**Kick-off: floor robot for moulding and packing cells**

Our customer builds automation cells for moulding shops and packing lines. They need a six-axis industrial robot arm that stands on the floor, takes parts out of machines, turns them any way up and stacks them on pallets. They will take 300 a year. It sells in the middle of the market: cost matters, but so do hours of running, because a stopped robot stops a machine.

What it must do:

- Carry 50 kg, gripper included, at a reach of 2,600 mm from its slewing axis to the tool flange. The load's centre lies up to 200 mm out from the flange.
- Swing through at least 280° about its base, at 90°/s or more with the full load.
- Return to a taught point within ±0.2 mm.
- Weigh no more than 550 kg, so that the customer's truck can place it.
- Run from 220 V and draw no more than 3,790 W, averaged over a working cycle. The control cabinet is separate and not part of this job.
- Hold the full load in any pose when the power fails.
- End the swing about its base at a solid stop if the control fails, because fences stand close by.
- Know its position after six months unplugged.
- Work two shifts a day indoors, in dust and some oil mist.

What it must fit:

- Floor: four M20 anchors on a 500 mm square.
- Tools: six M10 screws on a 100 mm circle, a 40 mm centring bore, and two 6 mm dowels on the same circle, 120° apart.
- Transport: the customer's lifting brackets, which take four M16 screws on a 150 × 62 mm rectangle on each side of the base.

Processes and suppliers are open.

The designer's answer:

J1 to J6 are the axes from floor to tool.

**1. What 50 kg does at full reach**

With the arm level and straight, the load's centre lies 2,600 − 315 + 200 = 2,485 mm from J2, which stands 315 mm ahead of J1. That is 50 × 9.81 × 2.485 = 1,219 N m. With the links' own weight I estimate 2,880 N m. J3 carries 706 N m of load, about 1,070 in all. J5 carries 186 N m, about 197 in all, and J4 the same when the wrist is bent square.

**2. A plain chain, without a balancer**

A spring or gas balancer would relieve J2, but it adds a moving unit behind the shoulder. By estimate a 3,000 N m reducer holds the 2,880 without one, so I leave it out; the margin of 4% stays open until the parts are weighed. The links are nearly equal: 1,045 mm, then 1,061.5 mm from J3 to the wrist centre. J3 lifts the forearm by 103°, past the 82° that full stretch needs.

The upper arm is one-sided. A fork would need a second bearing in line at each end. Here the forearm returns to the middle plane, so the load hangs only 68 mm beside J2's seat.

**3. Motors near the wrist, not behind the elbow**

Driving J5 and J6 from the elbow takes nested shafts and bevel gears, with their backlash. Motors out at the wrist weigh 3.1 and 1.7 kg and cost J3 about 43 N m of its 1,200. I take the motors.

**4. Torque, axis by axis**

Continuous torque is the lower of the reducer's rating and motor × ratio × 0.8.

| Axis | Motor | Ratio | Gravity, N m | Continuous / peak, N m |
|---|---|---|---|---|
| J1 | 5 kW | 154 | none | 1,960 / 4,900 |
| J2 | 5 kW | 185 | 2,880 | 3,000 / 7,000 |
| J3 | 2.4 kW | 153 | 1,070 | 1,200 / 3,000 |
| J4 | 750 W | 126 | 197 | 242 / 560 |
| J5 | 750 W | 127 | 197 | 244 / 560 |
| J6 | 600 W | 80 | load on axis | 118 / 304 |

J1 swings an estimated 920 kg m², so its peak torque reaches 90°/s in about 0.3 s. J6 could hold 50 kg 240 mm off its axis.

**5. Leaving the middle of J1, J4 and J5 to the cables**

A motor on J1's axis would block the cable way. It stands 135 mm behind instead, and drives a hollow cycloidal reducer through 25 and 110 teeth of module 2. Twelve motor cables and an earth wire rise through a 60 mm bore. About 1.2 m of them shares the ±163° of twist.

J4 has a spur pair of 28 and 60 teeth and a hollow cycloidal reducer. Gravity tilts its two tapered-roller bearings by about 800 N m, and J3's peak torque by about 2,330, of 2,700 allowed.

J5's motor lies across the forearm. A toothed belt, 28 to 44 teeth, drives a hollow strain-wave unit, and J6's cables pass through it. J2, J3 and J6 need no central passage, so their motors sit on the axis.

**6. Backlash and true seats**

J1's gear pair has 0.08 mm of backlash: 0.08 / 110 / 35 × 2,600 = 0.05 mm at the tool. Reducer seats in the iron castings are ground, with 0.03 mm of play. The gears are of 42CrMo4 bought at 30 HRC and finish-hobbed last, so no quench distorts them.

**7. Iron up to the elbow, aluminium beyond**

Base, turret, upper arm and elbow are of ductile iron; forearm and wrist body are of A356. The forearm's casting weighs about 11 kg. In iron it would gain about 18 kg at 1.7 m from J2, or 300 N m, and J2 would be overloaded.

At 300 a year all six are sand cast. That asks for 1.5° of draft, 3 mm of stock on machined faces, and openings through which cores are held and cleared. The forearm's hand hole is one of these, and it also gives access to J5's plugs.

**8. A stop that is spent once**

A Ø35 steel pin stands in the base, and a lug on the turret meets it 5.6° past either end of travel. It yields at 34.8³ / 6 × 345 / 61 = 40 kN. The swinging arm holds ½ × 920 × 1.75² = 1.4 kJ, which the pin takes within 1,400 / (40,000 × 0.205) = 0.17 rad, or about 10° of J1's travel. The bent pin is then lifted out and replaced; its screw is reached through the rear window.

**How the pieces are made**

- Six main castings and J2's motor adapter: sand cast, then machined.
- Gears: turned, seats ground, teeth hobbed.
- Pulleys, cable tubes, J4 ring, tool flange, spigot, end caps, stop pin: turned.
- Side cover, cable clamps and cable guide: milled.
- Lids, hatch, plates, pressure ring and belt guard: laser cut; the conduit bracket is also folded.
- Battery board: etched and soldered.
- Bought: servo motors with brakes and absolute encoders, reducers, bearings, seals, belt, connectors, clips and screws.

**Order of assembly**

1. Press the locating pins into the bare pieces, and the cable tube into the base. Fit the stop pin.
2. Screw the J1 reducer and its wheel under the turret, lower both onto the base, and screw up from below.
3. Fit J1's motor, then J2's reducer, adapter and motor, then the upper arm.
4. Build the elbow on the bench with J3's drive and J4's reducer. Hang it on the arm, and add J4 ring and forearm.
5. Build the wrist and screw it to the forearm.
6. Draw the harness in from the motors toward the base, with bare contacts, so that no plug passes an eye.
7. Close the elbow hatch, then fit J4's motor, J5's motor and belt, clips, bushes, the other covers and the connector plate.

**Service**

- J5's belt is tensioned by a slotted motor plate, under the side cover.
- The back-up cell comes out of the base on its own lid.
- J1 to J4 have screwed grease inlets and outlets.

**Check against the brief**

Four changes required below are not yet in the model: it still has the thin wall round the forearm's hand hole and the weaker stop pin with its socket and lug, it has no stops for J2 and J3, and nothing closes the base's underside, the top of J1's cable tube or the hatch's slot.

- **Reach 2,600 mm:** met; 315 + 1,045 + 1,061.5 + 178.5 = 2,600.
- **50 kg at full reach:** missed for now, by the forearm. The drives hold the load by estimate, J2 at 96%; its load is to be summed again from weighed parts, with the thicker forearm and J3's stops. Above 3,000 N m, J2 must get a larger reducer or the balancer. The structure is to be tested. I estimate ±51 MPa at the ends of the forearm's hand hole, of about 55 that the aluminium endures, so the controller must not ramp harder with full load. That is only 55 / 51 = 1.08 against a crack that drops the load, where a casting needs about 1.5: before release, the wall round the hole must be thickened until the stress is below 55 / 1.5 = 37 MPa, and then fatigue-tested. Each kilogram added there takes some 18 N m of J2's last 120. J1's bearing sees about 3,600 N m of tilt from arm and load at rest, and an estimated 8,500 at J2's peak torque, to be confirmed with its supplier.
- **Swing 280° at 90°/s:** met; 326° at 100°/s.
- **±0.2 mm:** to be tested.
- **550 kg:** met by estimate, 470 kg.
- **220 V, 3,790 W:** the voltage is met; the average is to be tested on real cycles. Lifting the full load at full stretch can take all 5 kW of J2's motor.
- **Holding without power:** met. Against gravity's 2,880, 1,070 and 197 N m, the brakes hold 8,140 N m at J2, 2,448 at J3 and over 500 at J4 and J5.
- **Solid stop:** missed if the failed control leaves J1's motor driving. With the drive cut, the pin takes the swing by estimate; its energy is to be tested. At its peak the motor uses up 4,900 of the pin's 40,000 × 0.205 = 8,200 N m. The 3,300 left would end the swing only after 1,400 / 3,300 = 0.42 rad, or 87 mm at the pin, and by then the lug may have passed over it. A runaway motor can also reach its 3,000 rpm, which is 117°/s at J1 and 1.9 kJ in the arm. Before release, the pin must be made stronger, worked out for that energy, the geared rotor's and the motor's 4,900 N m together, with socket and lug to match.
- **Six months unplugged:** met by estimate; 0.6 mA takes 2.6 Ah from a C-size lithium cell of about 8 Ah.
- **Two shifts, dust and oil mist:** to be tested, the twisting cables first. The reducers' life is still to be worked out, from the torques and speeds of real cycles. The forearm's covers close on sealant, but the base is open below and, through J1's cable tube, above, and the elbow hatch has a cable slot. The base, where the battery board lies bare, must get a floor plate on a gasket, the tube's top a hood that closes round the cables, and the slot a cover.
- **Floor, tool and transport patterns:** met; four Ø22 holes for M20 on a 500 mm square; six M10 and two Ø6 holes, 120° apart, on a 100 mm circle round a 40 mm bore; four M16 on 150 × 62 mm on each side.
- **Cost:** not costed; it is to be worked out for 300 a year and set against a target price, which the customer has yet to name.

Two more weak spots are my own trade-offs. J2 to J5 don't hold their top speeds while they lift the full load at its longest lever: at 2,840 rpm, for one, J2's 5 kW motor gives 16.8 N m, or 2,490 N m at the joint. And J2 to J6 have no hard stops. The turret's two M10 threads are too weak to carry J2's: its peak torque alone would put 7,000 / 0.169 = 41 kN on one, about what shears an M10 screw. If the control fails while someone teaches the robot, the loaded arm could run past its range onto them, so J2 and J3 must get stops before release, worked out for their peak torques and the moving arm. J3's will add some weight for J2 to carry.

design.py (build123d, millimetres) builds the pieces and their assembly, and ends with product, the parts list, where each made piece names the folder of its shop programs. Part 1 of 4:

FILE: design.py
"""Six-axis floor robot, 50 kg at 2600 mm."""
import functools
import math
from bisect import bisect
from itertools import accumulate
from typing import NamedTuple

from build123d import *


# ---- Axes. Every link has x along it and y along the J2 axis; the upper arm lies on the -y side.
SHOULDER_X, SHOULDER_Z = 315, 559
ARM_LENGTH, ELBOW_OFFSET, FOREARM_LENGTH, FLANGE_X = 1045, 142, 1052, 178.5
LEAN, RISE, TILT = 30.5, 29, 32
RANGES = {"J1": (-163, 163), "J2": (-160, 68), "J3": (-73, 103), "J4": (-180, 180), "J5": (-120, 120), "J6": (-360, 360)}

STOCK, DRAFT, LEAD = 3, 1.5, 1  # on machined faces of castings; degrees; lead-in chamfer
BREAK = 0.5  # off the cut edges that a hand meets; where no chamfer mill gets at one, the casting has a bevel that ends LEAD under the finished face
PLAY, MILLED_PLAY = 0.03, 0.1  # off a ground pilot in its H7 seat, and off a milled one
OPEN = MILLED_PLAY - PLAY  # J5's two large seats, in aluminium, are milled and this much wider
PITCH = {3: 0.5, 4: 0.7, 5: 0.8, 6: 1, 8: 1.25, 10: 1.5, 12: 1.75, 16: 2, 18: 1.5}  # M18 is the fine thread of a taper plug
DRILL_POINT = 0.3  # a drill's cone, for each mm of its diameter
CLEAR = {3: 3.4, 4: 4.5, 5: 5.5, 6: 6.6, 8: 9, 10: 11, 12: 13.5}
HEAD = {3: 5.5, 4: 7, 5: 8.5, 6: 10, 8: 13, 10: 16, 12: 18}  # ISO 4762
SEAT = {3: 6.5, 4: 8, 5: 10, 6: 11, 8: 15, 10: 18, 12: 20}  # counterbores
KEY = {3: 2.5, 4: 3, 5: 4, 6: 5, 8: 6, 10: 8, 12: 10}
CORD, GLAND_W, GLAND_H = 3, 4, 2.3  # O-rings and their grooves: squeezed 22 to 23%, filled 77%
NOTCH_W, NOTCH_H = 6, 3  # each axis has a pair of notches that line up at its zero and take a gauge key


class Bolts(NamedTuple):
    """A screw circle: thread, diameter, count and the first screw's angle."""
    m: int
    circle: float
    count: int
    first: float = 0

    @property
    def points(self):
        return [polar(self.circle / 2, self.first + 360 * k / self.count) for k in range(self.count)]


class Reducer(NamedTuple):
    """A bought reducer. z = 0 is the face of the case's flange that is seated, +z points to the output."""
    flange_d: float
    flange: float
    body_d: float
    back: float
    front: float
    out_d: float
    out: float
    bore: float
    case_bolts: Bolts
    out_bolts: Bolts
    out_depth: float
    dowel: tuple  # the diamond pin between the output's first two screws: diameter, length
    ratio: float

    @property
    def dowel_angle(self):
        return self.out_bolts.first + 180 / self.out_bolts.count

    @property
    def dowel_at(self):
        return polar(self.out_bolts.circle / 2, self.dowel_angle)


class Motor(NamedTuple):
    """A bought servo motor. z = 0 is the face of its flange, +z runs along the shaft."""
    frame: float
    corner: float
    notch: float
    flange: float
    length: float
    cap: float
    pilot_d: float
    pilot: float
    bolts: Bolts
    shaft_d: float
    shaft: float
    key: tuple  # ISO 773: width, height above the shaft
    end_thread: int
    plugs: tuple  # power and brake, encoder: (across, back from the flange, diameter, height)

    @property
    def keyway_r(self):
        return self.shaft_d / 2 + self.key[1] + 0.3


# ---- Bought drives. The motors have the standard flanges of their frames
RV1 = Reducer(340, 24, 284, 31, 61, 236, 71, 104, Bolts(12, 314, 16, 11.25), Bolts(12, 190, 12, 15), 24, (10, 20), 35)
RV2 = Reducer(268, 18, 228, 60, 43, 204, 62, 46, Bolts(10, 248, 16), Bolts(12, 162, 16), 23, (8, 16), 185)
RV3 = Reducer(213, 15, 180, 44, 28, 152, 42, 36, Bolts(8, 198, 18), Bolts(10, 122, 16), 18, (6, 16), 153)
RV4 = Reducer(148, 17, 126, 40, 24, 112, 30, 52, Bolts(6, 138, 16, 11.25), Bolts(6, 84, 12, 15), 12, (5, 12), 59)
J4_BEARING = (94, 116, 18)  # each of that reducer's two tapered-roller main bearings
SW5 = Reducer(160, 18, 130, 22, 18, 124, 33, 52, Bolts(5, 146, 20), Bolts(6, 100, 12, 15), 12, (5, 12), 80)
SW6 = Reducer(140, 14, 100, 12, 44, 84, 50, 28, Bolts(5, 127, 12, 15), Bolts(6, 64, 8, 22.5), 12, (5, 12), 80)
M180 = Motor(180, 38, 33, 20, 242, 35, 114.3, 3.2, Bolts(12, 200, 4, 45), 35, 79, (10, 3), 8, ((20, 130, 44, 60), (22, 220, 34, 34)))
M130 = Motor(130, 27, 24, 28, 163, 24, 110, 5, Bolts(8, 145, 4, 45), 22, 45, (6, 2.5), 6, ((-6, 102, 40, 52), (12, 139, 30, 52)))
M80 = Motor(80, 13, 15, 8, 112, 12, 70, 3, Bolts(6, 90, 4, 45), 19, 35, (6, 2.5), 6, ((12, 98, 20, 16), (-12, 98, 18, 16)))
M60 = Motor(60, 10, 11, 7, 114, 8, 50, 3, Bolts(5, 70, 4, 45), 14, 30, (5, 2), 5, ((10, 103, 16, 13), (-10, 103, 16, 13)))


def polar(r, angle, centre=(0, 0)):
    return (centre[0] + r * math.cos(math.radians(angle)), centre[1] + r * math.sin(math.radians(angle)))


def corners(u, v, centre=(0, 0)):
    return [(centre[0] + a * u, centre[1] + b * v) for a, b in ((1, 1), (-1, 1), (-1, -1), (1, -1))]


def facing(way, x=0, y=0, z=0):
    """The plane through x, y, z that looks along "+x", "-y" and so on. Its u is x, or y where it looks along x."""
    normal = [(way[1] == a) * (1 if way[0] == "+" else -1) for a in "xyz"]
    return Plane((x, y, z), (0, 1, 0) if way[1] == "x" else (1, 0, 0), normal)


def back_of(plane, z=0):
    """The plane z along this one's normal, looking the other way."""
    return Plane(plane.origin + plane.z_dir * z, plane.x_dir, -plane.z_dir)


# ---- Machined features. A face's plane looks out of the metal.
class Flat(NamedTuple):
    """A face milled right across: size is a diameter or (width, height); nothing stands within the diameter inner."""
    name: str
    face: Plane
    size: object
    points: tuple = ((0, 0),)
    inner: float = 0
    high: float = STOCK
    corner: float = 0  # walls stand close by: an end mill of this radius stays within the size


class Boss(NamedTuple):
    """A round pilot that is left standing on a face, cleared out to the diameter outer."""
    name: str
    face: Plane
    d: float
    high: float
    outer: float
    points: tuple = ((0, 0),)


class Bore(NamedTuple):
    """A round seat, opened from the diameter inner; metal may stand up to high above its face. A cored one is cast with stock on wall and floor."""
    name: str
    face: Plane
    d: float
    depth: float
    inner: float = 0
    fit: bool = False
    lead: float = LEAD
    high: float = 0
    points: tuple = ((0, 0),)
    cored: bool = False


class Window(NamedTuple):
    """A slot or a cored opening, (width, height) with round corners, whose walls are milled to size."""
    name: str
    face: Plane
    size: tuple
    corner: float
    depth: float
    high: float = STOCK
    points: tuple = ((0, 0),)

    @property
    def outline(self):
        return shape(corners(self.size[0] / 2, self.size[1] / 2), self.corner)


class Groove(NamedTuple):
    """An O-ring's groove in a face, on the mean diameter d."""
    name: str
    face: Plane
    d: float
    high: float = 0
    points: tuple = ((0, 0),)


class LeadIn(NamedTuple):
    """The chamfer at the mouth of a seat or hole that is cut from its other end, or of a spot face."""
    name: str
    face: Plane
    d: float
    lead: float = LEAD
    high: float = 0
    points: tuple = ((0, 0),)


class Rim(NamedTuple):
    """The edge round a machined face, which is broken."""
    name: str
    face: Plane
    outline: Face
    high: float = 0
    points: tuple = ((0, 0),)

    def beside(self, gap):
        first, *others = self.outline.edges()
        return Face(self.outline.outer_wire().offset_2d(gap, Kind.INTERSECTION)) if others else disc(first.radius + gap)


class Notch(NamedTuple):
    """A zero notch in a face; it points at the face's origin, and its round ends lie on two radii."""
    name: str
    face: Plane
    angle: float
    radii: tuple
    high: float = 1

    @property
    def points(self):
        return [polar(sum(self.radii) / 2, self.angle)]


class Holes(NamedTuple):
    """Drilled, tapped or reamed holes; seat is a counterbore's (diameter, depth); a broken one has a chamfer at its mouth."""
    name: str
    face: Plane
    points: list
    d: float
    depth: float
    kind: str = "drill"
    through: bool = False
    seat: tuple = None
    high: float = 0
    broken: bool = False


def tapped(name, face, points, m, depth, through=False, **more):
    return Holes(name, face, points, m, depth, "tap", through, **more)


def cleared(name, face, points, m, depth, sunk=0, **more):
    return Holes(name, face, points, CLEAR[m], depth, "drill", True, (SEAT[m], sunk) if sunk else None, **more)


def dowel_hole(name, face, unit, facing_unit=True):
    """The reamed hole that clocks a piece on a reducer's output. The pin is pressed home in the piece, and ends 1 short in the reducer."""
    (d, length), (u, v) = unit.dowel, unit.dowel_at
    return Holes(f"{name} dowel", face, [(u, -v if facing_unit else v)], d, length / 2 + (not facing_unit), "ream", broken=facing_unit)


def spun(profile, plane=Plane.XY, rounds=()):
    """A body of revolution about the plane's normal, from (radius, height) corners; rounds: (corner's number, radius)."""
    face = shape(profile, rounds)
    return Solid.revolve(Plane.XZ * face, 360, Axis.Z).moved(plane.location)


def shape(points, rounds=()):
    """A polygon as a face; rounds is one radius for all corners, or (corner's number, radius) pairs."""
    face = Face(Wire.make_polygon([(*p, 0) for p in points]))
    face = face if face.normal_at().Z > 0 else -face
    for k, r in rounds if isinstance(rounds, (list, tuple)) else [(k, rounds) for k in range(len(points))]:
        face = face.fillet_2d(r, [face.vertices().sort_by_distance((*points[k], 0))[0]])
    return face


def oblong(length, width, angle=0):
    with BuildSketch() as slot:
        SlotCenterToCenter(length, width, rotation=angle)
    return slot.face()


def rod(plane, d, z0, z1, at=(0, 0)):
    return Solid.make_cylinder(d / 2, z1 - z0, Plane(plane.from_local_coords((*at, z0)), plane.x_dir, plane.z_dir))


def block(x0, x1, y0, y1, z0, z1):
    return Solid.make_box(x1 - x0, y1 - y0, z1 - z0, Plane((x0, y0, z0)))


def prism(plane, face, depth, taper=0):
    """A face drawn in x and y, laid on the plane and raised along its normal; a taper narrows it."""
    way = Vector(0, 0, depth)
    return (Solid.extrude_taper(face, way, taper) if taper else Solid.extrude(face, way)).moved(plane.location)


def bevelled(solid, axis, size):
    """A solid with a chamfer round its last face along an axis."""
    return solid.chamfer(size, None, solid.faces().sort_by(axis)[-1].edges())


def side_view(face, y0, y1):
    """A face drawn in x and z, from y0 to y1."""
    return prism(facing("-y", y=y1), face, y1 - y0)


def drawn(face, y0, y1, parting=0):
    """A face drawn in x and z at the parting, from y0 to y1, with draft both ways."""
    return prism(facing("-y", y=parting), face, parting - y0, DRAFT).fuse(mirror_y(prism(facing("-y", y=parting), face, y1 - parting, DRAFT), parting))


def mirror_y(solid, y=0):
    return solid.mirror(facing("+y", y=y))


def hull(*discs):
    """The face round two discs (centre, radius)."""
    (a, ra), (b, rb) = discs
    way, spread = math.degrees(math.atan2(b[1] - a[1], b[0] - a[0])), math.degrees(math.acos((ra - rb) / math.dist(a, b)))
    with BuildSketch() as outline:
        with BuildLine():
            ThreePointArc(*(polar(ra, way + t, a) for t in (spread, 180, -spread)))
            Line(polar(ra, way - spread, a), polar(rb, way - spread, b))
            ThreePointArc(*(polar(rb, way + t, b) for t in (-spread, 0, spread)))
            Line(polar(rb, way + spread, b), polar(ra, way + spread, a))
        make_face()
    return outline.face()


def disc(r, centre=(0, 0)):
    return Face(Wire.make_circle(r, Plane((*centre, 0))))


def cutter(cut):
    """The room that one machined feature clears."""
    top = cut.high + 1
    if isinstance(cut, Flat):
        outline = shape(corners(cut.size[0] / 2, cut.size[1] / 2), cut.corner or ()) if isinstance(cut.size, tuple) else disc(cut.size / 2)
        one = prism(Plane.XY, outline, top)
    elif isinstance(cut, Window):
        one = prism(facing("+z", z=-cut.depth), cut.outline, cut.depth + top)
    elif isinstance(cut, Groove):
        one = spun([(cut.d / 2 + side * GLAND_W / 2, z) for side, z in ((-1, -GLAND_H), (1, -GLAND_H), (1, top), (-1, top))])
    elif isinstance(cut, Notch):
        one = prism(facing("+z", z=-NOTCH_H), oblong(cut.radii[1] - cut.radii[0], NOTCH_W, cut.angle), NOTCH_H + top)
    elif isinstance(cut, LeadIn):
        r = cut.d / 2
        one = spun([(0, -cut.lead - BREAK), (r - BREAK, -cut.lead - BREAK), (r + cut.lead, 0), (r + cut.lead, top), (0, top)])
    elif isinstance(cut, Rim):
        kept = prism(facing("+z", z=-4 * BREAK), cut.beside(2 * BREAK), 6 * BREAK)
        one = prism(facing("+z", z=-3 * BREAK), cut.beside(BREAK), 4 * BREAK) - bevelled(kept, Axis.Z, 5 * BREAK)
    elif isinstance(cut, Boss):
        r = cut.d / 2
        one = spun([(r, 0), (cut.outer / 2, 0), (cut.outer / 2, top), (r - LEAD - 1, top), (r, cut.high - LEAD)])
    else:
        r = cut.d / 2
        if isinstance(cut, Bore):
            wall = [(r, -cut.depth), *([(r, -cut.lead), (r + cut.lead, 0), (r + cut.lead, top)] if cut.lead else [(r, top)])]
        else:
            wall = [(r, -cut.depth), *([(r, -cut.seat[1]), (cut.seat[0] / 2, -cut.seat[1]), (cut.seat[0] / 2, top)] if cut.seat else [(r, top)])]
            if cut.kind == "tap" and not cut.through:
                core = r - PITCH[cut.d] / 2
                wall = [(core, -cut.depth - 3 * PITCH[cut.d]), (core, -cut.depth), *wall]
            elif cut.kind == "ream":
                wall = [(r - 0.1, -cut.depth - 1), (r - 0.1, -cut.depth), *wall]
            if cut.broken:
                mouth = wall.pop()[0]
                wall += [(mouth, -BREAK), (mouth + BREAK, 0), (mouth + BREAK, top)]
        point = DRILL_POINT * cut.d if isinstance(cut, Holes) and cut.kind == "drill" and not cut.through else 0
        one = spun([(0, wall[0][1] - point), *wall, (0, top)])
    return [one.moved(cut.face.location * Pos(*p)) for p in cut.points]


def machine(cuts):
    """Takes the listed faces, seats and holes out of the part that is being built."""
    if cuts:
        add([solid for cut in cuts for solid in cutter(cut)], mode=Mode.SUBTRACT, clean=False)


def on(plane, points, z=0):
    """Places for copies at points of a plane, z above it."""
    return [plane.location * Pos(u, v, z) for u, v in points]


def smooth(rows, count):
    """Rows at even steps, on curves that pass through the given ones and never overshoot them."""
    steps = [math.dist(a[:4], b[:4]) for a, b in zip(rows, rows[1:])]
    rates = [[(v - u) / h for u, v in zip(a, b)] for a, b, h in zip(rows, rows[1:], steps)]
    slopes = [rates[0], *([2 * p * q / (p + q) if p * q > 0 else 0 for p, q in zip(a, b)] for a, b in zip(rates, rates[1:])), rates[-1]]
    run, out = [0, *accumulate(steps)], []
    for i in range(count):
        s = i * run[-1] / (count - 1)
        k = min(bisect(run, s), len(steps)) - 1
        h, t = steps[k], (s - run[k]) / steps[k]
        out.append([(1 + 2 * t) * (1 - t) ** 2 * a + t * (1 - t) ** 2 * h * p + t * t * (3 - 2 * t) * b + t * t * (t - 1) * h * q for a, b, p, q in zip(rows[k], rows[k + 1], slopes[k], slopes[k + 1])])
    return out


# ======== Base
FOOT, FOOT_T, FOOT_RELIEF, FOOT_PAD, FOOT_PATTERN = 600, 22, 4, 125, 500  # one M20 floor bolt in each corner
FOOT_HOLE, FOOT_SPOT = 22, (39, 2)  # its hole, and its spot face's diameter and depth
FOOT_SIDE_Y, FOOT_FRONT_X, FOOT_BEVEL = 224, 291, 14  # where the hollowed sides pass; the bevel of the corners
CONE_R, CONE_TOP_R, CONE_Z, CONE_FLAT = 282, 200, 238, 213
RIM_R, RIM_Z, WELL_R, BASE_WALL = 189, 255, 174, 12
DECK_Z, DECK_UNDER, DECK_HOLE = 194, 169, 60
J1_TUBE, J1_TUBE_Z = (70, 60), (174, 374)  # cable tube: seats and bore; its ends
BOX_Y, BOX_Z, BOX_DRAFT, WINDOW = 106, 182, 1, (160, 120)
BOX_X, WINDOW_Z = -FOOT / 2, 98
LIFT_X, LIFT_Z, LIFT_Y, LIFT_PAD = 75, (58, 120), 234, 30  # transport threads M16 x 32
# J1's stop is a pin in a deep socket, behind the cone. The turret's lug meets it 5.6 degrees past each end of the range.
STOP_X, STOP_D, STOP_Z, STOP_SLEEVE, STOP_RECESS = -205, 35, (127, 280), (41, 240), (-183, 70)  # the pin's ends; the sleeve's diameter and lower end; the recess's back and half width
STOP_UNDER, STOP_EAR = facing("-z", STOP_X, 0, 115), 29  # the underside of the socket's boss also bears the harness's clip and two earth screws
BASE_EARTHS = [polar(STOP_EAR, angle) for angle in (135, 90)]
# J1's old grease leaves the reducer's bore downward, and runs through a rib under the deck to a plug in the cone's far flat
OUTLET_Y, OUTLET_Z, OUTLET_D, OUTLET_M, OUTLET_RIB = 47, 174, 8, 18, (14, 37, 159)  # the rib's half width, inner end and underside
J1_OUTLET = facing("+y", 0, CONE_FLAT - 5, OUTLET_Z)
TURRET_Z = 261
RV1_AT = facing("-z", z=TURRET_Z)
J1_SEAT = TURRET_Z - RV1.out
REAR = facing("-x", BOX_X, 0, WINDOW_Z)
REAR_BOLTS = corners(89, 70) + [(0, 70), (0, -70)]


def foot_outline():
    half, end = FOOT / 2, FOOT / 2 - FOOT_PAD
    with BuildSketch() as outline:
        with BuildLine():
            Polyline((-end, half), (-half, half), (-half, -half), (-end, -half))
            ThreePointArc((-end, -half), (0, -FOOT_SIDE_Y), (end, -half))
            Polyline((end, -half), (half, -half), (half, -end))
            ThreePointArc((half, -end), (FOOT_FRONT_X, 0), (half, end))
            Polyline((half, end), (half, half), (end, half))
            ThreePointArc((end, half), (0, FOOT_SIDE_Y), (-end, half))
        make_face()
        chamfer([v for v in outline.vertices() if abs(v.X) + abs(v.Y) > FOOT - 1], FOOT_BEVEL)
        fillet([v for v in outline.vertices() if abs(v.X) + abs(v.Y) > FOOT - FOOT_BEVEL - 1], 8)
    return outline.face()


@functools.cache
def base_room():
    """The hollow of cone and connector box, open below and at the rear."""
    slope, inside = (CONE_R - CONE_TOP_R) / (CONE_Z - FOOT_T), CONE_R - BASE_WALL - 2
    with BuildPart() as room:
        add(spun([(0, -10), (inside, -10), (inside - 1, FOOT_T), (inside - 1 - slope * (DECK_UNDER - FOOT_T), DECK_UNDER), (0, DECK_UNDER)], rounds=[(3, 14)]))
        add(prism(facing("+z", z=-12), shape(corners(FOOT, CONE_FLAT - BASE_WALL)), 200, DRAFT), mode=Mode.INTERSECT)
        for x, y in corners(LIFT_X, CONE_FLAT):
            add(prism(facing("-z", x, y, DECK_UNDER + 1), shape(corners(17, 28), 10), 180, 1), mode=Mode.SUBTRACT)
        add(prism(facing("+z", BOX_X + 14 + 70, 0, -10), shape(corners(70, BOX_Y - 10), 8), BOX_Z - 2, DRAFT))
        add(prism(REAR.offset(10), shape(corners(WINDOW[0] / 2, WINDOW[1] / 2), 10), -40))
        add(prism(back_of(STOP_UNDER, STOCK), oblong(2 * STOP_EAR - 20, 56, 90), 70, -DRAFT), mode=Mode.SUBTRACT)
        half, end, under = OUTLET_RIB
        add(prism(facing("-y", 0, CONE_FLAT, under + half), shape(corners(half, half), 8), CONE_FLAT - end), mode=Mode.SUBTRACT)
    return room.solid()


def box_bevel(reach=7):
    """What the casting lacks round the connector face."""
    ends = []
    for grow in (-reach, reach):
        foot = BOX_Y + 2 + grow
        top = foot - (BOX_Z + grow - FOOT_RELIEF) * math.tan(math.radians(BOX_DRAFT))
        outline = shape([(foot, 0), (top, BOX_Z + grow), (-top, BOX_Z + grow), (-foot, 0)], [(1, 12 + grow), (2, 12 + grow)])
        ends.append(facing("+x", BOX_X + LEAD + grow) * outline.outer_wire())
    return block(BOX_X + LEAD - reach, BOX_X + reach, -FOOT, FOOT, 1, RIM_Z) - Solid.make_loft(ends, ruled=True)


@functools.cache
def base_casting():
    foot, lean = facing("+z", z=FOOT_RELIEF), math.tan(math.radians(DRAFT))
    with BuildPart() as cone:
        add(spun([(0, 10), (CONE_R + 6, 10), (CONE_R + 6, FOOT_T - 1), (CONE_R, FOOT_T + 1), (CONE_TOP_R, CONE_Z), (RIM_R, CONE_Z + 1), (RIM_R - 1, RIM_Z), (0, RIM_Z)], rounds=[(3, 8), (4, 7), (5, 3), (6, 5)]))
        flat = [(CONE_FLAT, FOOT_T + 1), (CONE_FLAT + 6, FOOT_T - 1), (CONE_FLAT + 6, 0), (FOOT, 0), (FOOT, RIM_Z), (CONE_FLAT - lean * RIM_Z, RIM_Z)]
        for way, x in (("+x", -FOOT), ("-x", FOOT)):
            add(prism(facing(way, x), shape([(u, v) if way == "+x" else (-u, -v) for u, v in flat], [(0, 5)]), 2 * FOOT), mode=Mode.SUBTRACT)
    with BuildPart() as casting:
        add(prism(foot, foot_outline(), FOOT_T - FOOT_RELIEF, DRAFT))
        fillet(casting.faces().sort_by(Axis.Z)[-1].edges(), 3)
        for x, y in corners(FOOT / 2 - FOOT_PAD / 2, FOOT / 2 - FOOT_PAD / 2):
            add(prism(facing("-z", x, y, FOOT_RELIEF), shape(corners(FOOT_PAD / 2 - 1, FOOT_PAD / 2 - 1), 24), FOOT_RELIEF + STOCK, 3))
        add(cone.part)
        box = prism(facing("+z", BOX_X - 5 + 70, 0, FOOT_RELIEF), shape(corners(70, BOX_Y + 2), 4), BOX_Z - FOOT_RELIEF, BOX_DRAFT)
        add(box.fillet(3, box.faces().sort_by(Axis.Z)[-1].edges()) - box_bevel())
        add(prism(facing("+z", STOP_RECESS[0] - 40, 0, BOX_Z), shape(corners(39, STOP_RECESS[1]), 12), RIM_Z - BOX_Z + 2, -1), mode=Mode.SUBTRACT)
        for x, y in corners(LIFT_X, CONE_FLAT - 8):
            pad = prism(Plane.XY, oblong(LIFT_Z[1] - LIFT_Z[0], LIFT_PAD + 4, 90), LIFT_Y - abs(y), 4)
            add(facing("+y" if y > 0 else "-y", x, y, sum(LIFT_Z) / 2) * pad.fillet(3, pad.faces().sort_by(Axis.Z)[-1].edges()))
        add(spun([(0, DECK_Z), (WELL_R - 2, DECK_Z), (WELL_R, RIM_Z + 1), (0, RIM_Z + 1)], rounds=[(1, 8)]), mode=Mode.SUBTRACT)
        add(spun([(0, DECK_UNDER - 1), (DECK_HOLE / 2, DECK_UNDER - 1), (DECK_HOLE / 2 + 1, DECK_Z + 1), (0, DECK_Z + 1)]), mode=Mode.SUBTRACT)
        add(base_room(), mode=Mode.SUBTRACT)
    return casting.solid()


BASE_CUTS = [
    Flat("foot pads", facing("-z"), (FOOT_PAD, FOOT_PAD + 1), corners(FOOT / 2 - FOOT_PAD / 2, FOOT / 2 - FOOT_PAD / 2)),
    Holes("floor bolts", facing("-z"), corners(FOOT_PATTERN / 2, FOOT_PATTERN / 2), FOOT_HOLE, FOOT_T + 1, through=True),
    cleared("J1 carrier screws", facing("-z", z=DECK_UNDER), RV1.out_bolts.points, 12, DECK_Z - DECK_UNDER, 2),
    LeadIn("cable way", facing("-z", z=DECK_UNDER), DECK_HOLE, 3, 1),
    Flat("stop boss", STOP_UNDER, (58, 2 * STOP_EAR + 38), corner=10),
    cleared("stop screw", STOP_UNDER, [(0, 0)], 8, STOP_Z[0] - STOP_UNDER.origin.Z),
    tapped("clip and earth screws", STOP_UNDER, [(0, -STOP_EAR), *BASE_EARTHS], 6, 14),
    Bore("J1 carrier seat", facing("+z", z=DECK_Z), RV1.out_d, DECK_Z - J1_SEAT, DECK_HOLE, True),
    Holes("J1 grease way", facing("+z", z=J1_SEAT), [(0, OUTLET_Y)], OUTLET_D, J1_SEAT - OUTLET_Z, through=True),
    dowel_hole("J1", facing("+z", z=J1_SEAT), RV1),
    Bore("J1 tube seat", facing("+z", z=J1_SEAT), J1_TUBE[0], J1_SEAT - J1_TUBE_Z[0], DECK_HOLE, True),
    Holes("stop socket", facing("+z", STOP_X, 0, BOX_Z), [(0, 0)], STOP_D, BOX_Z - STOP_Z[0], "flat", high=1),
    Notch("J1 zero", facing("+z", z=RIM_Z), 90, (WELL_R - 2, RIM_R + 2)),
    Holes("floor bolts' spot faces", facing("+z", z=FOOT_T), corners(FOOT_PATTERN / 2, FOOT_PATTERN / 2), *FOOT_SPOT, "flat", broken=True),
    LeadIn("floor bolts' mouths", facing("+z", z=FOOT_T - FOOT_SPOT[1]), FOOT_HOLE, BREAK, points=corners(FOOT_PATTERN / 2, FOOT_PATTERN / 2)),
]
CONNECTOR_FACE = Flat("connector face", REAR, (2 * BOX_Y + 10, 2 * (BOX_Z - WINDOW_Z) + 30), high=5)
BASE_THREADS = [tapped("connector plate screws", REAR, REAR_BOLTS, 5, 10), tapped("J1 grease outlet", J1_OUTLET, [(0, 0)], OUTLET_M, 12, high=1),
                Holes("J1 grease passage", J1_OUTLET, [(0, 0)], OUTLET_M - PITCH[OUTLET_M], J1_OUTLET.origin.Y - OUTLET_Y),
                *(tapped("transport threads", facing(way, 0, y, sum(LIFT_Z) / 2), corners(LIFT_X, (LIFT_Z[1] - LIFT_Z[0]) / 2), 16, 32, broken=True) for way, y in (("-y", -LIFT_Y), ("+y", LIFT_Y)))]


def make_base():
    with BuildPart() as part:
        add(base_casting())
        machine([*BASE_CUTS, CONNECTOR_FACE, *BASE_THREADS])
    return part.part


# ======== Turret
RING_R, RING_Z, SHOULDER, TOP_Z = 182, 311, (143, 346), 357
POCKET_X, POCKET_W, POCKET_Z, POCKET_R = (-78, 0, 78), 58, 318, 148
UPRIGHT_Y, HEAD_R, GUSSET = -90, 149, 22
CHIN_FOOT, CHIN_BEND, CHIN_R = (178, 290), (212, 340), 100  # the upright's chin sweeps down into the ring; its foot is cut short above the stop pin
RIB_X, RIB_T = (82, 134), 14  # behind the upright
J1_MOTOR_X, J1_MOTOR_Z, MOTOR_PLATE = -135, 436, 24
MOTOR_PLATE_OUTLINE = shape([(91, 0), (90, 90), (-90, 90), (-91, 0), (-90, -90), (90, -90)], [(k, 20) for k in (1, 2, 4, 5)])
CHAMBER_R, CHAMBER_Z, TUBE_BOSS_Z = 118, 333, 366
J1_BEARING, J1_SEAL = (85, 110, 13), (J1_TUBE[0], 90, 10)  # 6817: its inner ring is tight on the wheel, its outer ring slides into the turret
J1_SEAT_Z, J1_SEAL_Z = CHAMBER_Z + J1_BEARING[2] + 0.5, CHAMBER_Z + J1_BEARING[2] + 2  # the floors of the bearing's seat and of the relief over its inner ring
PINION_BEARING, PINION_SHOULDER, WELL_D = (50, 72, 12), 88, (66, 78)  # 6910 on J1's pinion, its shoulder's depth under the motor's flange; the well below and above its seat
PINION_SEAT_Z = J1_MOTOR_Z - PINION_SHOULDER + PINION_BEARING[2] + 1
J2_CASE_Y, J2_ADAPTER_Y, ADAPTER_R = -68, -45, 134
J2_ADAPTER_BOLTS = Bolts(8, RV2.case_bolts.circle, 8, 11.25)
LUG_CIRCLE, LUG_ANGLES = 169, (66, -22)
STOP_LUG = (193, 214, 20, 243)  # inner and outer radius, half width, lower end
CLAMP_Y, CLAMP_SEAT_Z, CLAMP_BOLTS = -175, 373, [(-14, -138), (8, -138)]
TIE_AT, TIE_BOLTS = facing("-y", 14, -84, 411), [(-6, 5), (-6, 21)]
J2_CENTRE = (SHOULDER_X, SHOULDER_Z)
RV2_AT = facing("-y", SHOULDER_X, J2_CASE_Y, SHOULDER_Z)
J2_ADAPTER_AT = facing("+y", SHOULDER_X, J2_ADAPTER_Y, SHOULDER_Z)
J1_MOTOR_AT = Plane((J1_MOTOR_X, 0, J1_MOTOR_Z), (0, 1, 0), (0, 0, -1))
J1_MOTOR_GROOVE = Groove("J1 motor seal", back_of(J1_MOTOR_AT), 128)
J1_GREASE, TURRET_EARTH, TURRET_POST = (facing("+z", x, y, TOP_Z + 5) for x, y in ((0, 90), (0, 63), (27, 88)))
TURRET_EARTHS = [(27, 0), (0, 0)]


def upright_outline():
    head = HEAD_R + 2
    touch = lambda p, side: math.degrees(math.atan2(p[1] - SHOULDER_Z, p[0] - SHOULDER_X) + side * math.acos(head / math.dist(p, J2_CENTRE)))
    top, chin = touch((122, 490), -1), touch((335, 385), 1)
    with BuildSketch() as outline:
        with BuildLine():
            Polyline(polar(head, top, J2_CENTRE), (122, 490), (-62, 330), (-62, 290), CHIN_FOOT, CHIN_BEND, (335, 385), polar(head, chin, J2_CENTRE))
            ThreePointArc(*(polar(head, a, J2_CENTRE) for a in (chin, 60, top)))
        make_face()
        for corner, r in (((122, 490), 60), (CHIN_BEND, CHIN_R), ((335, 385), 200), ((-62, 330), 10), ((-62, 290), 10), (CHIN_FOOT, 10)):
            fillet(outline.vertices().sort_by_distance((*corner, 0))[0], r)
    return outline.face()


def upright_pockets():
    """The two pockets in the upright's near face, under the J2 bore."""
    outlines = ([(148, 352), (176, 334), (208, 356), (176, 500), (148, 480)], [(222, 366), (308, 394), (302, 450), (208, 450)])
    faces = [(shape(points, 9) - disc(HEAD_R + 2, J2_CENTRE)).faces().sort_by(SortBy.AREA)[-1] for points in outlines]
    return [prism(facing("+y", y=UPRIGHT_Y - 1), face.mirror(Plane.XZ).faces()[0], depth, DRAFT) for face, depth in zip(faces, (56, 30))]


@functools.cache
def turret_rooms():
    """The gear chamber with the pinion's well, and the J2 bore."""
    pilot_r, pilot_z = RV1.body_d / 2 - STOCK, TURRET_Z + RV1.back + 2
    chamber = spun([(0, TURRET_Z - 12), (pilot_r, TURRET_Z - 12), (pilot_r, pilot_z), (CHAMBER_R + 1, pilot_z), (CHAMBER_R, CHAMBER_Z), (34, CHAMBER_Z), (34, TUBE_BOSS_Z + 9), (0, TUBE_BOSS_Z + 9)], rounds=[(4, 5)])
    below, above = (d / 2 for d in WELL_D)
    well = spun([(0, 297), (below, 297), (below, PINION_SEAT_Z - 4), (above, PINION_SEAT_Z + 4), (above, J1_MOTOR_Z + 9), (0, J1_MOTOR_Z + 9)], facing("+z", J1_MOTOR_X), [(1, 3)])
    recess, bore = RV2.flange_d / 2 + 1 - STOCK, RV2.body_d / 2 - STOCK
    j2 = spun([(0, -30), (bore, -30), (bore, STOCK), (recess, STOCK), (recess + 0.6, 30), (0, 30)], RV2_AT)
    return chamber.fuse(well), j2


@functools.cache
def turret_casting():
    with BuildPart() as upright:
        add(drawn(upright_outline(), UPRIGHT_Y, 60))
        fillet(upright.faces().sort_by(Axis.Y)[0].edges(), 3)
        add(prism(facing("+x", -100), shape([(20, 280), (20, 300), (-6, 410), (-8, 500), (-40, 590), (-70, 720), (90, 720), (90, 280)]), 600), mode=Mode.SUBTRACT)
        add(prism(facing("+z", z=280), shape([(-90, UPRIGHT_Y + GUSSET), (72, UPRIGHT_Y + GUSSET), (78, 90), (-90, 90)], [(1, 14)]), 250), mode=Mode.SUBTRACT)
        add([*upright_pockets(), side_view(shape([(RIB_X[0] + RIB_T, 356), (RIB_X[1], 356), (RIB_X[1], 560), (RIB_X[0] + RIB_T, 560)], 6), UPRIGHT_Y + GUSSET + 2, 70)], mode=Mode.SUBTRACT)
    with BuildPart() as ring:
        add(spun([(0, TURRET_Z - STOCK), (RING_R, TURRET_Z - STOCK), (RING_R, RING_Z), SHOULDER, (50, TOP_Z), (0, TOP_Z)], rounds=[(2, 8), (3, 10)]))
        core = spun([(0, 300), (POCKET_R + 1, 300), (POCKET_R, 370), (0, 370)])
        for x in POCKET_X:
            pocket = prism(facing("+y", x, -200, POCKET_Z + 30), shape(corners(POCKET_W / 2 + 1, 31), 8), 104, DRAFT) - core
            add([pocket, mirror_y(pocket)], mode=Mode.SUBTRACT)
    with BuildPart() as casting:
        add([ring.part, upright.part])
        add(spun([(0, J2_CASE_Y - J2_ADAPTER_Y - 4), (ADAPTER_R + 4, J2_CASE_Y - J2_ADAPTER_Y - 4), (ADAPTER_R + 3, -LEAD), (ADAPTER_R + 3 - LEAD - STOCK, STOCK), (0, STOCK)], J2_ADAPTER_AT))
        add(spun([(0, STOCK), (ADAPTER_R + 5, STOCK), (ADAPTER_R + 7, 80), (0, 80)], J2_ADAPTER_AT), mode=Mode.SUBTRACT)
        for x in RIB_X:
            add(prism(facing("+x", x), shape([(-28, 320), (122 - x / 2, 320), (122 - x / 2, 346), (-28, 400 + x * 0.6)]), RIB_T))
        for angle in LUG_ANGLES:
            lug = hull((polar(HEAD_R - 14, angle, J2_CENTRE), 22), (polar(LUG_CIRCLE, angle, J2_CENTRE), 11))
            add(prism(facing("-y", y=UPRIGHT_Y + 24), lug, 22, DRAFT))
        r0, r1, half, low = STOP_LUG
        add(drawn(shape([(r0, low), (r1, low), (r1, 346), (170, 346), (170, TURRET_Z + 4), (r0, TURRET_Z + 4)], 3), -half, half))
        tower = [(-44, 0), (-46, 88), (-150, 88), (-180, 30), (-181, 0), (-180, -30), (-150, -88), (-46, -88)]
        add(prism(facing("+z", z=RING_Z - 4), shape(tower, [(k, 18) for k in (1, 2, 6, 7)]), J1_MOTOR_Z - RING_Z - 12))
        add(prism(facing("+z", J1_MOTOR_X, 0, J1_MOTOR_Z - MOTOR_PLATE), MOTOR_PLATE_OUTLINE, MOTOR_PLATE + STOCK))
        relief = prism(facing("+y", -114, -92, 386), shape(corners(27, 23), 8), 44, 3)
        add([relief, mirror_y(relief)], mode=Mode.SUBTRACT)
        add(spun([(0, TOP_Z - 6), (62, TOP_Z - 6), (55, TUBE_BOSS_Z), (0, TUBE_BOSS_Z)], rounds=[(2, 3)]))
        add(prism(facing("-y", -3, UPRIGHT_Y + GUSSET, 358), shape(corners(23, CLAMP_SEAT_Z + STOCK + 1 - 358), 4), 78, 1))
        add(prism(facing("-y", 14, -66, 412), shape(corners(18, 30), 4), 21, DRAFT))
        add(prism(facing("+y", 15, 50, TOP_Z - 4), shape(corners(28, 12), 3), 54, 1))
        add(list(turret_rooms()), mode=Mode.SUBTRACT)
    return casting.solid()


TURRET_CUTS = [
    Flat("J1 case face", RV1_AT, 2 * RING_R, inner=RV1.body_d - 8),
    Rim("J1 case face", RV1_AT, disc(RING_R)),
    Bore("J1 case pilot", RV1_AT, RV1.body_d, RV1.back + 1, RV1.body_d - 8, True, cored=True),
    Bore("J1 bearing seat", facing("-z", z=CHAMBER_Z), J1_BEARING[1] + PLAY, J1_SEAT_Z - CHAMBER_Z, 68, True),  # G7
    Bore("J1 bearing relief", facing("-z", z=J1_SEAT_Z), J1_BEARING[1] - 7, J1_SEAL_Z - J1_SEAT_Z, 68, lead=0),
    Bore("J1 seal seat", facing("-z", z=J1_SEAL_Z), J1_SEAL[1], J1_SEAL[2], 68, True),
    Bore("J1 tube passage", facing("-z", z=J1_SEAL_Z + J1_SEAL[2]), 74, 9, 68, lead=0),
    Notch("J1 zero", RV1_AT, -90, (RING_R - 6, RING_R + 2)),
    tapped("J1 case screws", RV1_AT, RV1.case_bolts.points, 12, 24),
    Flat("J1 motor face", back_of(J1_MOTOR_AT), (185, 184)),
    Rim("J1 motor face", facing("+z", J1_MOTOR_X, 0, J1_MOTOR_Z), MOTOR_PLATE_OUTLINE),
    Bore("J1 motor pilot", back_of(J1_MOTOR_AT), M180.pilot_d, 5, WELL_D[1], True),
    J1_MOTOR_GROOVE,
    *(tapped("J1 motor screws", back_of(J1_MOTOR_AT), [(u, v) for u, v in M180.bolts.points if (v > 0) == overhang], 12, MOTOR_PLATE, overhang) for overhang in (True, False)),
    Flat("clamp seat", facing("+z", -3, -128, CLAMP_SEAT_Z), (54, 48), high=STOCK + 1, corner=4),
    tapped("clamp screws", facing("+z", z=CLAMP_SEAT_Z), CLAMP_BOLTS, 6, 12),
    tapped("J1 grease hole", J1_GREASE, [(0, 0)], 10, TOP_Z + 6 - CHAMBER_Z, True, seat=(20, 0), high=STOCK),
    tapped("earth screws", TURRET_EARTH, TURRET_EARTHS, 6, 13, seat=(30, 0), high=STOCK + 1),
    tapped("clip screw", TURRET_POST, [(0, 0)], 6, 15, seat=(16, 0), high=STOCK + 1),
    Notch("J2 zero", facing("-y", SHOULDER_X, UPRIGHT_Y, SHOULDER_Z), 180, (RV2.flange_d / 2, HEAD_R + 8)),
    Bore("J2 case recess", RV2_AT.offset(J2_CASE_Y - UPRIGHT_Y), RV2.flange_d + 2, J2_CASE_Y - UPRIGHT_Y, RV2.body_d - 8, cored=True),
    Bore("J2 case pilot", RV2_AT, RV2.body_d, J2_ADAPTER_Y - J2_CASE_Y + STOCK + 1, RV2.body_d - 8, True, cored=True),
    tapped("J2 case screws", RV2_AT, RV2.case_bolts.points, 10, J2_ADAPTER_Y - J2_CASE_Y + STOCK, True),
    tapped("lug holes", RV2_AT.offset(20), [polar(LUG_CIRCLE, a) for a in LUG_ANGLES], 10, 12, broken=True),
    Flat("tie plate seat", TIE_AT, (40, 42), [(0, 14)], high=7, corner=4),
    tapped("tie plate screws", TIE_AT, TIE_BOLTS, 6, 12),
    Bore("J2 adapter seat", J2_ADAPTER_AT.offset(STOCK), 2 * ADAPTER_R + 9, STOCK, RV2.body_d - 8, lead=0),
    tapped("J2 adapter screws", J2_ADAPTER_AT, J2_ADAPTER_BOLTS.points, 8, 16),
]
PINION_SEAT = Bore("J1 pinion bearing seat", facing("+z", J1_MOTOR_X, 0, PINION_SEAT_Z), PINION_BEARING[1] + PLAY, PINION_BEARING[2] + 2.5, WELL_D[0], True, lead=0, high=2)  # G7, under the well's cone, which leads the outer ring in; that ring floats


def make_turret():
    with BuildPart() as part:
        add(turret_casting())
        machine([*TURRET_CUTS, PINION_SEAT])
    return part.part


# ======== Upper arm
ARM_R2, ARM_R3, ARM_WALL, ARM_BEVEL, ARM_PARTING = 122, 92, 9, 22, -161
ARM_FACE = ((195, -284), (880, -254))  # the flat outer face
ARM_ROUND_2 = [(-130, -185), (-55, -203), (0, -224), (85, -262), (140, -278)]
ARM_ROUND_3 = [(930, -246), (970, -230), (1010, -207), (1045, -190), (1090, -174), (1146, -164)]
ARM_BACK = [(158, -113), (268, -155), (895, -149), (965, -103)]
J2_FLOOR, J3_FLOOR, J2_EYE, J3_EYE = -167, -157, 60, 47
CAP_D, CAP_T, CAP_SEAT, CAP_PLUG = 64, 10, 12, 15  # an end cap shuts each eye; its plug, off the middle, lets the old grease out on the reducer's output side
ARM_EARTHS = [facing("-y", 102, J2_FLOOR, -20), facing("-y", ARM_LENGTH - 80, J3_FLOOR, -12)]
HUB_FACE_R = (119, 90)  # each hub is faced this far out, past its reducer's case, from which it turns 2 apart
HUB_BLEND = 16  # inside the arm, each hub runs into both side walls by this radius
ARM_PADS, PAD_SIZE, PAD_DRAFT = ((246, -294), (844, -270)), (72, 25), 5  # along and face; between the threads, and across at the root
ARM_CLAMPS, ARM_SCREW_Z = ((209, -282, -270), (865, -253, -242)), 37  # along, spot face, inner pad
J3_CASE_Y = -73
RV2_OUT = facing("-y", y=J2_CASE_Y - RV2.out)
RV3_OUT = facing("-y", ARM_LENGTH, J3_CASE_Y - RV3.out)


def arm_face_y(x):
    (x0, y0), (x1, y1) = ARM_FACE
    return y0 + (y1 - y0) * (x - x0) / (x1 - x0)


def arm_body(inset):
    """The arm's outside, or with an inset its hollow."""
    slope = (1, (ARM_FACE[1][1] - ARM_FACE[0][1]) / (ARM_FACE[1][0] - ARM_FACE[0][0]))
    out = lambda points: [(x, y + inset) for x, y in points]
    back = [(x + shift * inset, y - inset) for (x, y), shift in zip(ARM_BACK, (-0.2, -0.2, 0.3, 0.3))]
    with BuildSketch() as profile:
        with BuildLine():
            Spline(*out([*ARM_ROUND_2, ARM_FACE[0]]), tangents=[(1, -0.2), slope])
            Line(*out(ARM_FACE))
            Spline(*out([ARM_FACE[1], *ARM_ROUND_3]), tangents=[slope, (1, 0.12)])
            Polyline(*out(ARM_ROUND_3[-1:]), (ARM_ROUND_3[-1][0], back[-1][1]), *back[::-1], (ARM_ROUND_2[0][0], back[0][1]), *out(ARM_ROUND_2[:1]))
        make_face()
    with BuildPart() as body:
        add(drawn(hull(((0, 0), ARM_R2 + 1 - inset), ((ARM_LENGTH, 0), ARM_R3 + 1 - inset)), -300, -90, ARM_PARTING))
        add(prism(facing("+z", z=-140), profile.face(), 280), mode=Mode.INTERSECT)
        for side in (1, -1):
            ends = []
            for x in (0, ARM_LENGTH):
                y, z = arm_face_y(x) + 0.7 * inset, ARM_R2 - 1.5 + (ARM_R3 - ARM_R2) * x / ARM_LENGTH - 0.7 * inset - ARM_BEVEL
                ends.append(Wire.make_polygon([(x, y - 20, side * (z - 20)), (x, y + 40, side * (z + 40)), (x, y - 20, side * (z + 40))]))
            add(Solid.make_loft(ends, ruled=True), mode=Mode.SUBTRACT)
    return body.solid()


def arm_window(r, turn, flank, tip):
    """A drop-shaped opening about the origin that points along +x."""
    with BuildSketch() as window:
        with BuildLine():
            ThreePointArc(polar(r, turn), (-r, 0), polar(r, -turn))
            Spline(polar(r, turn), *flank, (tip, 0), *[(x, -z) for x, z in flank[::-1]], polar(r, -turn), tangents=[polar(1, turn - 90), polar(1, -turn - 90)])
        make_face()
    return window.face()


@functools.cache
def arm_windows():
    return arm_window(111, 66, [(84, 74), (122, 43), (162, 23)], 179), Pos(ARM_LENGTH) * Rot(0, 0, 180) * arm_window(83, 62, [(66, 53), (96, 30), (138, 20)], 155)


def hub_blends(x, floor, r):
    """The two webs that round off the corners between a hub and the side walls."""
    way, outside = (-1, ARM_R3) if x else (1, ARM_R2)
    square = math.degrees(math.acos((ARM_R2 - ARM_R3) / ARM_LENGTH))  # the direction in which a side wall faces
    angle = square - way * math.degrees(math.acos((outside + 2 - ARM_WALL - HUB_BLEND) / (r + HUB_BLEND)))
    centre = polar(r + HUB_BLEND, angle)
    with BuildPart() as web:
        add(prism(Plane.XY, shape([polar(r - 10, angle), centre, polar(HUB_BLEND + 4, square, centre), polar(r, square), polar(r - 10, square)]), -70))
        add(spun([(0, -70), (HUB_BLEND - 3, -70), (HUB_BLEND, 0), (HUB_BLEND + 8, 0), (HUB_BLEND + 8, 5), (0, 5)], facing("+z", *centre), [(2, 3)]), mode=Mode.SUBTRACT)
    return [facing("-y", x, floor) * side for side in (web.solid(), mirror_y(web.solid()))]


@functools.cache
def arm_room():
    with BuildPart() as room:
        add(arm_body(ARM_WALL))
        add([side_view(window, -320, floor + 2) for window, floor in zip(arm_windows(), (J2_FLOOR, J3_FLOOR))])
        for x, floor, r, dish, eye in ((0, J2_FLOOR, 118, 59, J2_EYE), (ARM_LENGTH, J3_FLOOR, 89, 43, J3_EYE)):
            bore = eye / 2 - STOCK
            add(spun([(bore, -70), (r + 3, -70), (r, 0), (dish, 0), (dish - 3, -13), (bore + 12, -13), (bore, -22)], facing("-y", x, floor), [(2, 3), (3, 2), (4, 3)]), mode=Mode.SUBTRACT)
            add(hub_blends(x, floor, r), mode=Mode.SUBTRACT)
            add(rod(facing("-y", x, floor), 2 * bore + 0.2, -75, -15))
        for x, _, pad in ARM_CLAMPS:
            add(prism(facing("+y", x, pad - 10), shape(corners(15, ARM_SCREW_Z + 16), 5), 10, 10), mode=Mode.SUBTRACT)
    return room.solid()

@functools.cache
def arm_casting():
    with BuildPart() as casting:
        add(arm_body(0))
        fillet(casting.edges().filter_by(lambda e: e.center().Y < ARM_PARTING - 1 and e.length > 30 and e.bounding_box().max.Y < ARM_PARTING - 1), 4)
        for x, top in ARM_PADS:
            add(prism(facing("-y", x, arm_face_y(x) + 3), oblong(*PAD_SIZE, 90), arm_face_y(x) + 3 - top + STOCK, PAD_DRAFT))
        for out, unit, back, r in zip((RV2_OUT, RV3_OUT), (RV2, RV3), (ARM_BACK[0][1], ARM_BACK[3][1]), HUB_FACE_R):
            add(spun([(0, -10), (r + 0.3, -10), (r - 0.2, STOCK), (0, STOCK)], facing("+y", out.origin.X, back)))
            add(spun([(0, STOCK), (unit.out_d / 2 - STOCK, STOCK), (unit.out_d / 2 - STOCK + 1, 25), (0, 25)], back_of(out), [(1, 2)]), mode=Mode.SUBTRACT)
        add(arm_room(), mode=Mode.SUBTRACT)
    return casting.solid()


ARM_CUTS = [
    *[cut for name, out, unit, back, floor, eye, r in (("J2", RV2_OUT, RV2, ARM_BACK[0][1], J2_FLOOR, J2_EYE, HUB_FACE_R[0]), ("J3", RV3_OUT, RV3, ARM_BACK[3][1], J3_FLOOR, J3_EYE, HUB_FACE_R[1]))
      for x, m in [(out.origin.X, unit.out_bolts.m)] for cut in (
        Flat(f"{name} hub", facing("+y", x, back), 2 * r + 1, inner=unit.out_d - 8),
        Bore(f"{name} carrier pilot", facing("+y", x, back), unit.out_d, back - out.origin.Y, eye - 8, True, high=1, cored=True),
        dowel_hole(name, back_of(out), unit),
        Bore(f"{name} cap seat", back_of(out), CAP_D, CAP_SEAT, eye - 8, True),
        Bore(f"{name} eye", back_of(out, CAP_SEAT), eye, 10, eye - 8, lead=0),
        Notch(f"{name} zero", facing("+y", x, back), -90, (unit.out_d / 2 + 5, unit.out_d / 2 + 22)),
        cleared(f"{name} carrier screws", facing("-y", x, floor), unit.out_bolts.points, m, out.origin.Y + 1 - floor, m, broken=True))],
    *[cut for x, top in ARM_PADS for cut in (
        Flat("bracket pad", facing("-y", x, top), (26, 100)),
        Rim("bracket pad", facing("-y", x, top), oblong(PAD_SIZE[0], PAD_SIZE[1] - 2 * (arm_face_y(x) + 3 - top) * math.tan(math.radians(PAD_DRAFT)), 90)),
        tapped("bracket pad threads", facing("-y", x, top), [(0, side * PAD_SIZE[0] / 2) for side in (-1, 1)], 8, 12, broken=True))],
    *[Holes("cable clamp screws", facing("-y", x, spot), [(0, -ARM_SCREW_Z), (0, ARM_SCREW_Z)], CLEAR[8], pad - spot + 1, through=True, seat=(16, 0), high=3) for x, spot, pad in ARM_CLAMPS],
    # Only the lower seats are chamfered: the upper ones lie against a bracket pad, which keeps the chamfer mill out
    *[LeadIn("cable clamp screws' seats", facing("-y", x, arm_face_y(x) - BREAK), 16, LEAD, points=[(0, -ARM_SCREW_Z), (0, ARM_SCREW_Z)]) for x, _, _ in ARM_CLAMPS[:1]],
    *[tapped("earth screw", face, [(0, 0)], 6, 14, seat=(16, 0), high=1) for face in ARM_EARTHS],
]


def make_upper_arm():
    with BuildPart() as part:
        add(arm_casting())
        machine(ARM_CUTS)
    return part.part


# ======== Elbow
HUB_R, HUB_Y, HUB_END_R, ELBOW_WALL = 114, -93, 86, 7
BARREL_R, BARREL_X, NOSE_R, NOSE_X = 85, 225, 78.5, 281
J4_CASE_X, J4_MOTOR_X, J4_MOTOR_Y, GEAR_ROOM = 257, 170, 66, (184, 216)
BAY_Y, HATCH_Y, J3_MOTOR_Y = 18, 20, 20
SPIGOT_AT, SPIGOT_BOLTS, SPIGOT_BORE = facing("-y", 110, -86, 143), Bolts(5, 83, 4), 46
RAIL_X, RAIL_Z, RAIL_HOLES = (186, 256), 234, 50  # accessory pad, 4 x M8 on 100 x 70
RAIL_OUTLINE = oblong(2 * RAIL_HOLES, 19, 90)
ELBOW_GREASE = facing("-y", 201, -82, 124)
J4_TUBE = (35, 28)  # cable tube: seats and bore
RV3_AT = facing("-y", y=J3_CASE_Y)
RV4_AT = facing("+x", J4_CASE_X, 0, ELBOW_OFFSET)
J3_MOTOR_AT, J3_MOTOR_FACE = Plane((0, J3_MOTOR_Y, 0), (0, 0, -1), (0, -1, 0)), facing("+y", y=J3_MOTOR_Y)
J3_MOTOR_GROOVE, J3_GREASE, ELBOW_EARTH = Groove("J3 motor seal", J3_MOTOR_FACE, 120), facing("+y", -74, J3_MOTOR_Y), facing("+y", 80, -62, 170)
J4_MOTOR_AT = Plane((J4_MOTOR_X, J4_MOTOR_Y, ELBOW_OFFSET), (0, 0, -1), (1, 0, 0))
HATCH = [(6, 128), (60, 112), (128, 96), (128, 196), (84, 194), (6, 152)]
HATCH_BOLTS = [(-3, 140), (56, 104), (137, 90), (137, 203), (62, 192)]
# inner x, z; outer x, z; near and far y; widest y; fullness of the near and the far side
ELBOW_ROWS = [(92, -52, -92, -52, -86, 8, -56, 7, 4), (113, -14, -108, -2, -86, 22, -52, 7, 5.5), (119, 6, -96, 63, -86, 38, -44, 6, 7), (132, 19, -55, 130, -86, 54, -30, 4.8, 5.2), (153, 30, 8, 186, -85.5, 68, -18, 3.6, 4.6),
              (177, 42, 86, 220, -85, 79, -8, 2.7, 4.2), (201, 52, 162, 227, -85, 84, -2, 2.2, 3), (BARREL_X, 57, BARREL_X, 227, -BARREL_R, BARREL_R, 0, 2, 2)]


def elbow_section(xi, zi, xo, zo, near, far, mid, n_near, n_far, inset):
    """A rounded outline between a point inside the bend and one outside it."""
    centre, across = Vector((xi + xo) / 2, mid, (zi + zo) / 2), Vector(xo - xi, 0, zo - zi)
    half, way, edges = across.length / 2 - inset, across.normalized(), []
    for high, n in ((near + inset - mid, n_near), (far - inset - mid, n_far)):
        turns = [k * math.pi / 200 for k in range(201)]
        fine = [centre + way * math.copysign(half * abs(math.cos(t)) ** (2 / n), math.cos(t)) + Vector(0, high * math.sin(t) ** (2 / n) * (0 < k < 200), 0) for k, t in enumerate(turns)]
        run = [0, *accumulate((b - a).length for a, b in zip(fine, fine[1:]))]
        spots = [(bisect(run, s := run[-1] * k / 14) - 1, s) for k in range(1, 14)]
        points = [fine[0], *(fine[i] + (fine[i + 1] - fine[i]) * ((s - run[i]) / (run[i + 1] - run[i])) for i, s in spots), fine[-1]]
        edges.append(Edge.make_spline(points, [Vector(0, math.copysign(run[-1] / 14, sign * high), 0) for sign in (1, -1)], parameters=list(range(15)), scale=False))
    return Wire(edges)


def elbow_body(inset):
    return Solid.make_loft([elbow_section(*row, inset) for row in smooth(ELBOW_ROWS, 16)])


@functools.cache
def elbow_rooms():
    """The cable room with its hatch and spigot hole; the J3 bore; the J4 bore with the gear room."""
    with BuildPart() as room:
        add(elbow_body(ELBOW_WALL + 2))
        add(block(-150, J4_MOTOR_X, -100, BAY_Y - ELBOW_WALL, 0, 250), mode=Mode.INTERSECT)
        add(rod(facing("-y"), 2 * HUB_R - 2, -30, 100), mode=Mode.SUBTRACT)
        add([rod(SPIGOT_AT, 100, -15, 10), rod(ELBOW_EARTH, 18, -24, 0)], mode=Mode.SUBTRACT)
        add([rod(facing("-y", x, 0, z), 16, -BAY_Y, 1) for x, z in HATCH_BOLTS], mode=Mode.SUBTRACT)
        add([side_view(shape(HATCH, 10), -4, 40), rod(SPIGOT_AT, SPIGOT_BORE, -30, 12)])
    recess, bore = RV3.flange_d / 2 + 1 - STOCK, RV3.body_d / 2 - STOCK
    neck, end = M130.pilot_d / 2 - STOCK, J3_CASE_Y - J3_MOTOR_Y
    j3 = spun([(0, end - 10), (neck, end - 10), (neck, end + 22), (80, end + 28), (80, 1 - RV3.back), (bore, 1 - RV3.back), (bore, STOCK), (recess, STOCK), (recess + 0.5, 25), (0, 25)], RV3_AT, [(3, 4)])
    recess, bore = RV4.flange_d / 2 + 0.5 - STOCK, RV4.body_d / 2 - STOCK
    j4 = spun([(0, GEAR_ROOM[0] - J4_CASE_X), (bore, GEAR_ROOM[0] - J4_CASE_X), (bore, STOCK), (recess, STOCK), (recess, 35), (0, 35)], RV4_AT)
    lobe = spun([(0, -12), (J4_MOTOR_PILOT.inner / 2, -12), (J4_MOTOR_PILOT.inner / 2, GEAR_ROOM[1] - J4_MOTOR_X), (0, GEAR_ROOM[1] - J4_MOTOR_X)], J4_MOTOR_AT, [(2, 3)])
    return room.solids().sort_by(SortBy.VOLUME)[-1], j3, j4.fuse(lobe)


@functools.cache
def elbow_casting():
    axis = facing("+x", z=ELBOW_OFFSET)
    with BuildPart() as casting:
        add(elbow_body(0))
        add(side_view(shape([(-150, -50), (70, -50), (70, 72), (J4_MOTOR_X + 1, 72), (J4_MOTOR_X + 1, 250), (-150, 250)]), BAY_Y, 120), mode=Mode.SUBTRACT)
        add(spun([(0, -HUB_Y), (HUB_R - 0.5, -HUB_Y), (HUB_R + 0.5, 30), (HUB_END_R - 2, -J3_MOTOR_Y - STOCK), (0, -J3_MOTOR_Y - STOCK)], facing("-y"), [(1, 3), (2, 80)]))
        add(spun([(0, STOCK), (HUB_END_R + 2, STOCK), (HUB_END_R + 4, 70), (0, 70)], J3_MOTOR_FACE), mode=Mode.SUBTRACT)
        for x0, x1, corner in ((J4_MOTOR_X - STOCK, GEAR_ROOM[0], (111, -50)), (GEAR_ROOM[0], BARREL_X - 1, (111, -10))):  # J4's motor seat and gear case
            case = prism(axis.offset(x0), shape([(BAY_Y - 8, -80), (76, -76), corner, (111, 46), (BAY_Y - 8, 78)], [(1, 14), (2, 14), (3, 14)]), x1 - x0)
            add(bevelled(case, -Axis.X, STOCK + LEAD) if x0 < J4_MOTOR_X else case)
        add(spun([(0, BARREL_X - 10), (NOSE_R, BARREL_X - 10), (NOSE_R, NOSE_X + STOCK), (0, NOSE_X + STOCK)], axis))
        for x in RAIL_X:
            add(prism(facing("-z", x, 0, RAIL_Z + STOCK), RAIL_OUTLINE, 44))
        add(prism(facing("-y", y=-30), shape([(90, 64), (104, 0), (134, 16)], [(2, 6)]), 60, DRAFT))
        add(bevelled(rod(SPIGOT_AT, 100, -16, STOCK), -Axis.Y, STOCK + LEAD))
        add(side_view(hatch_outline(), BAY_Y - 3, HATCH_Y + STOCK))
        add(list(elbow_rooms()), mode=Mode.SUBTRACT)
    return casting.solid()


def hatch_outline():
    return shape([(-11, 121), (56, 95), (145, 80), (145, 212), (80, 210), (-11, 155)], 9)
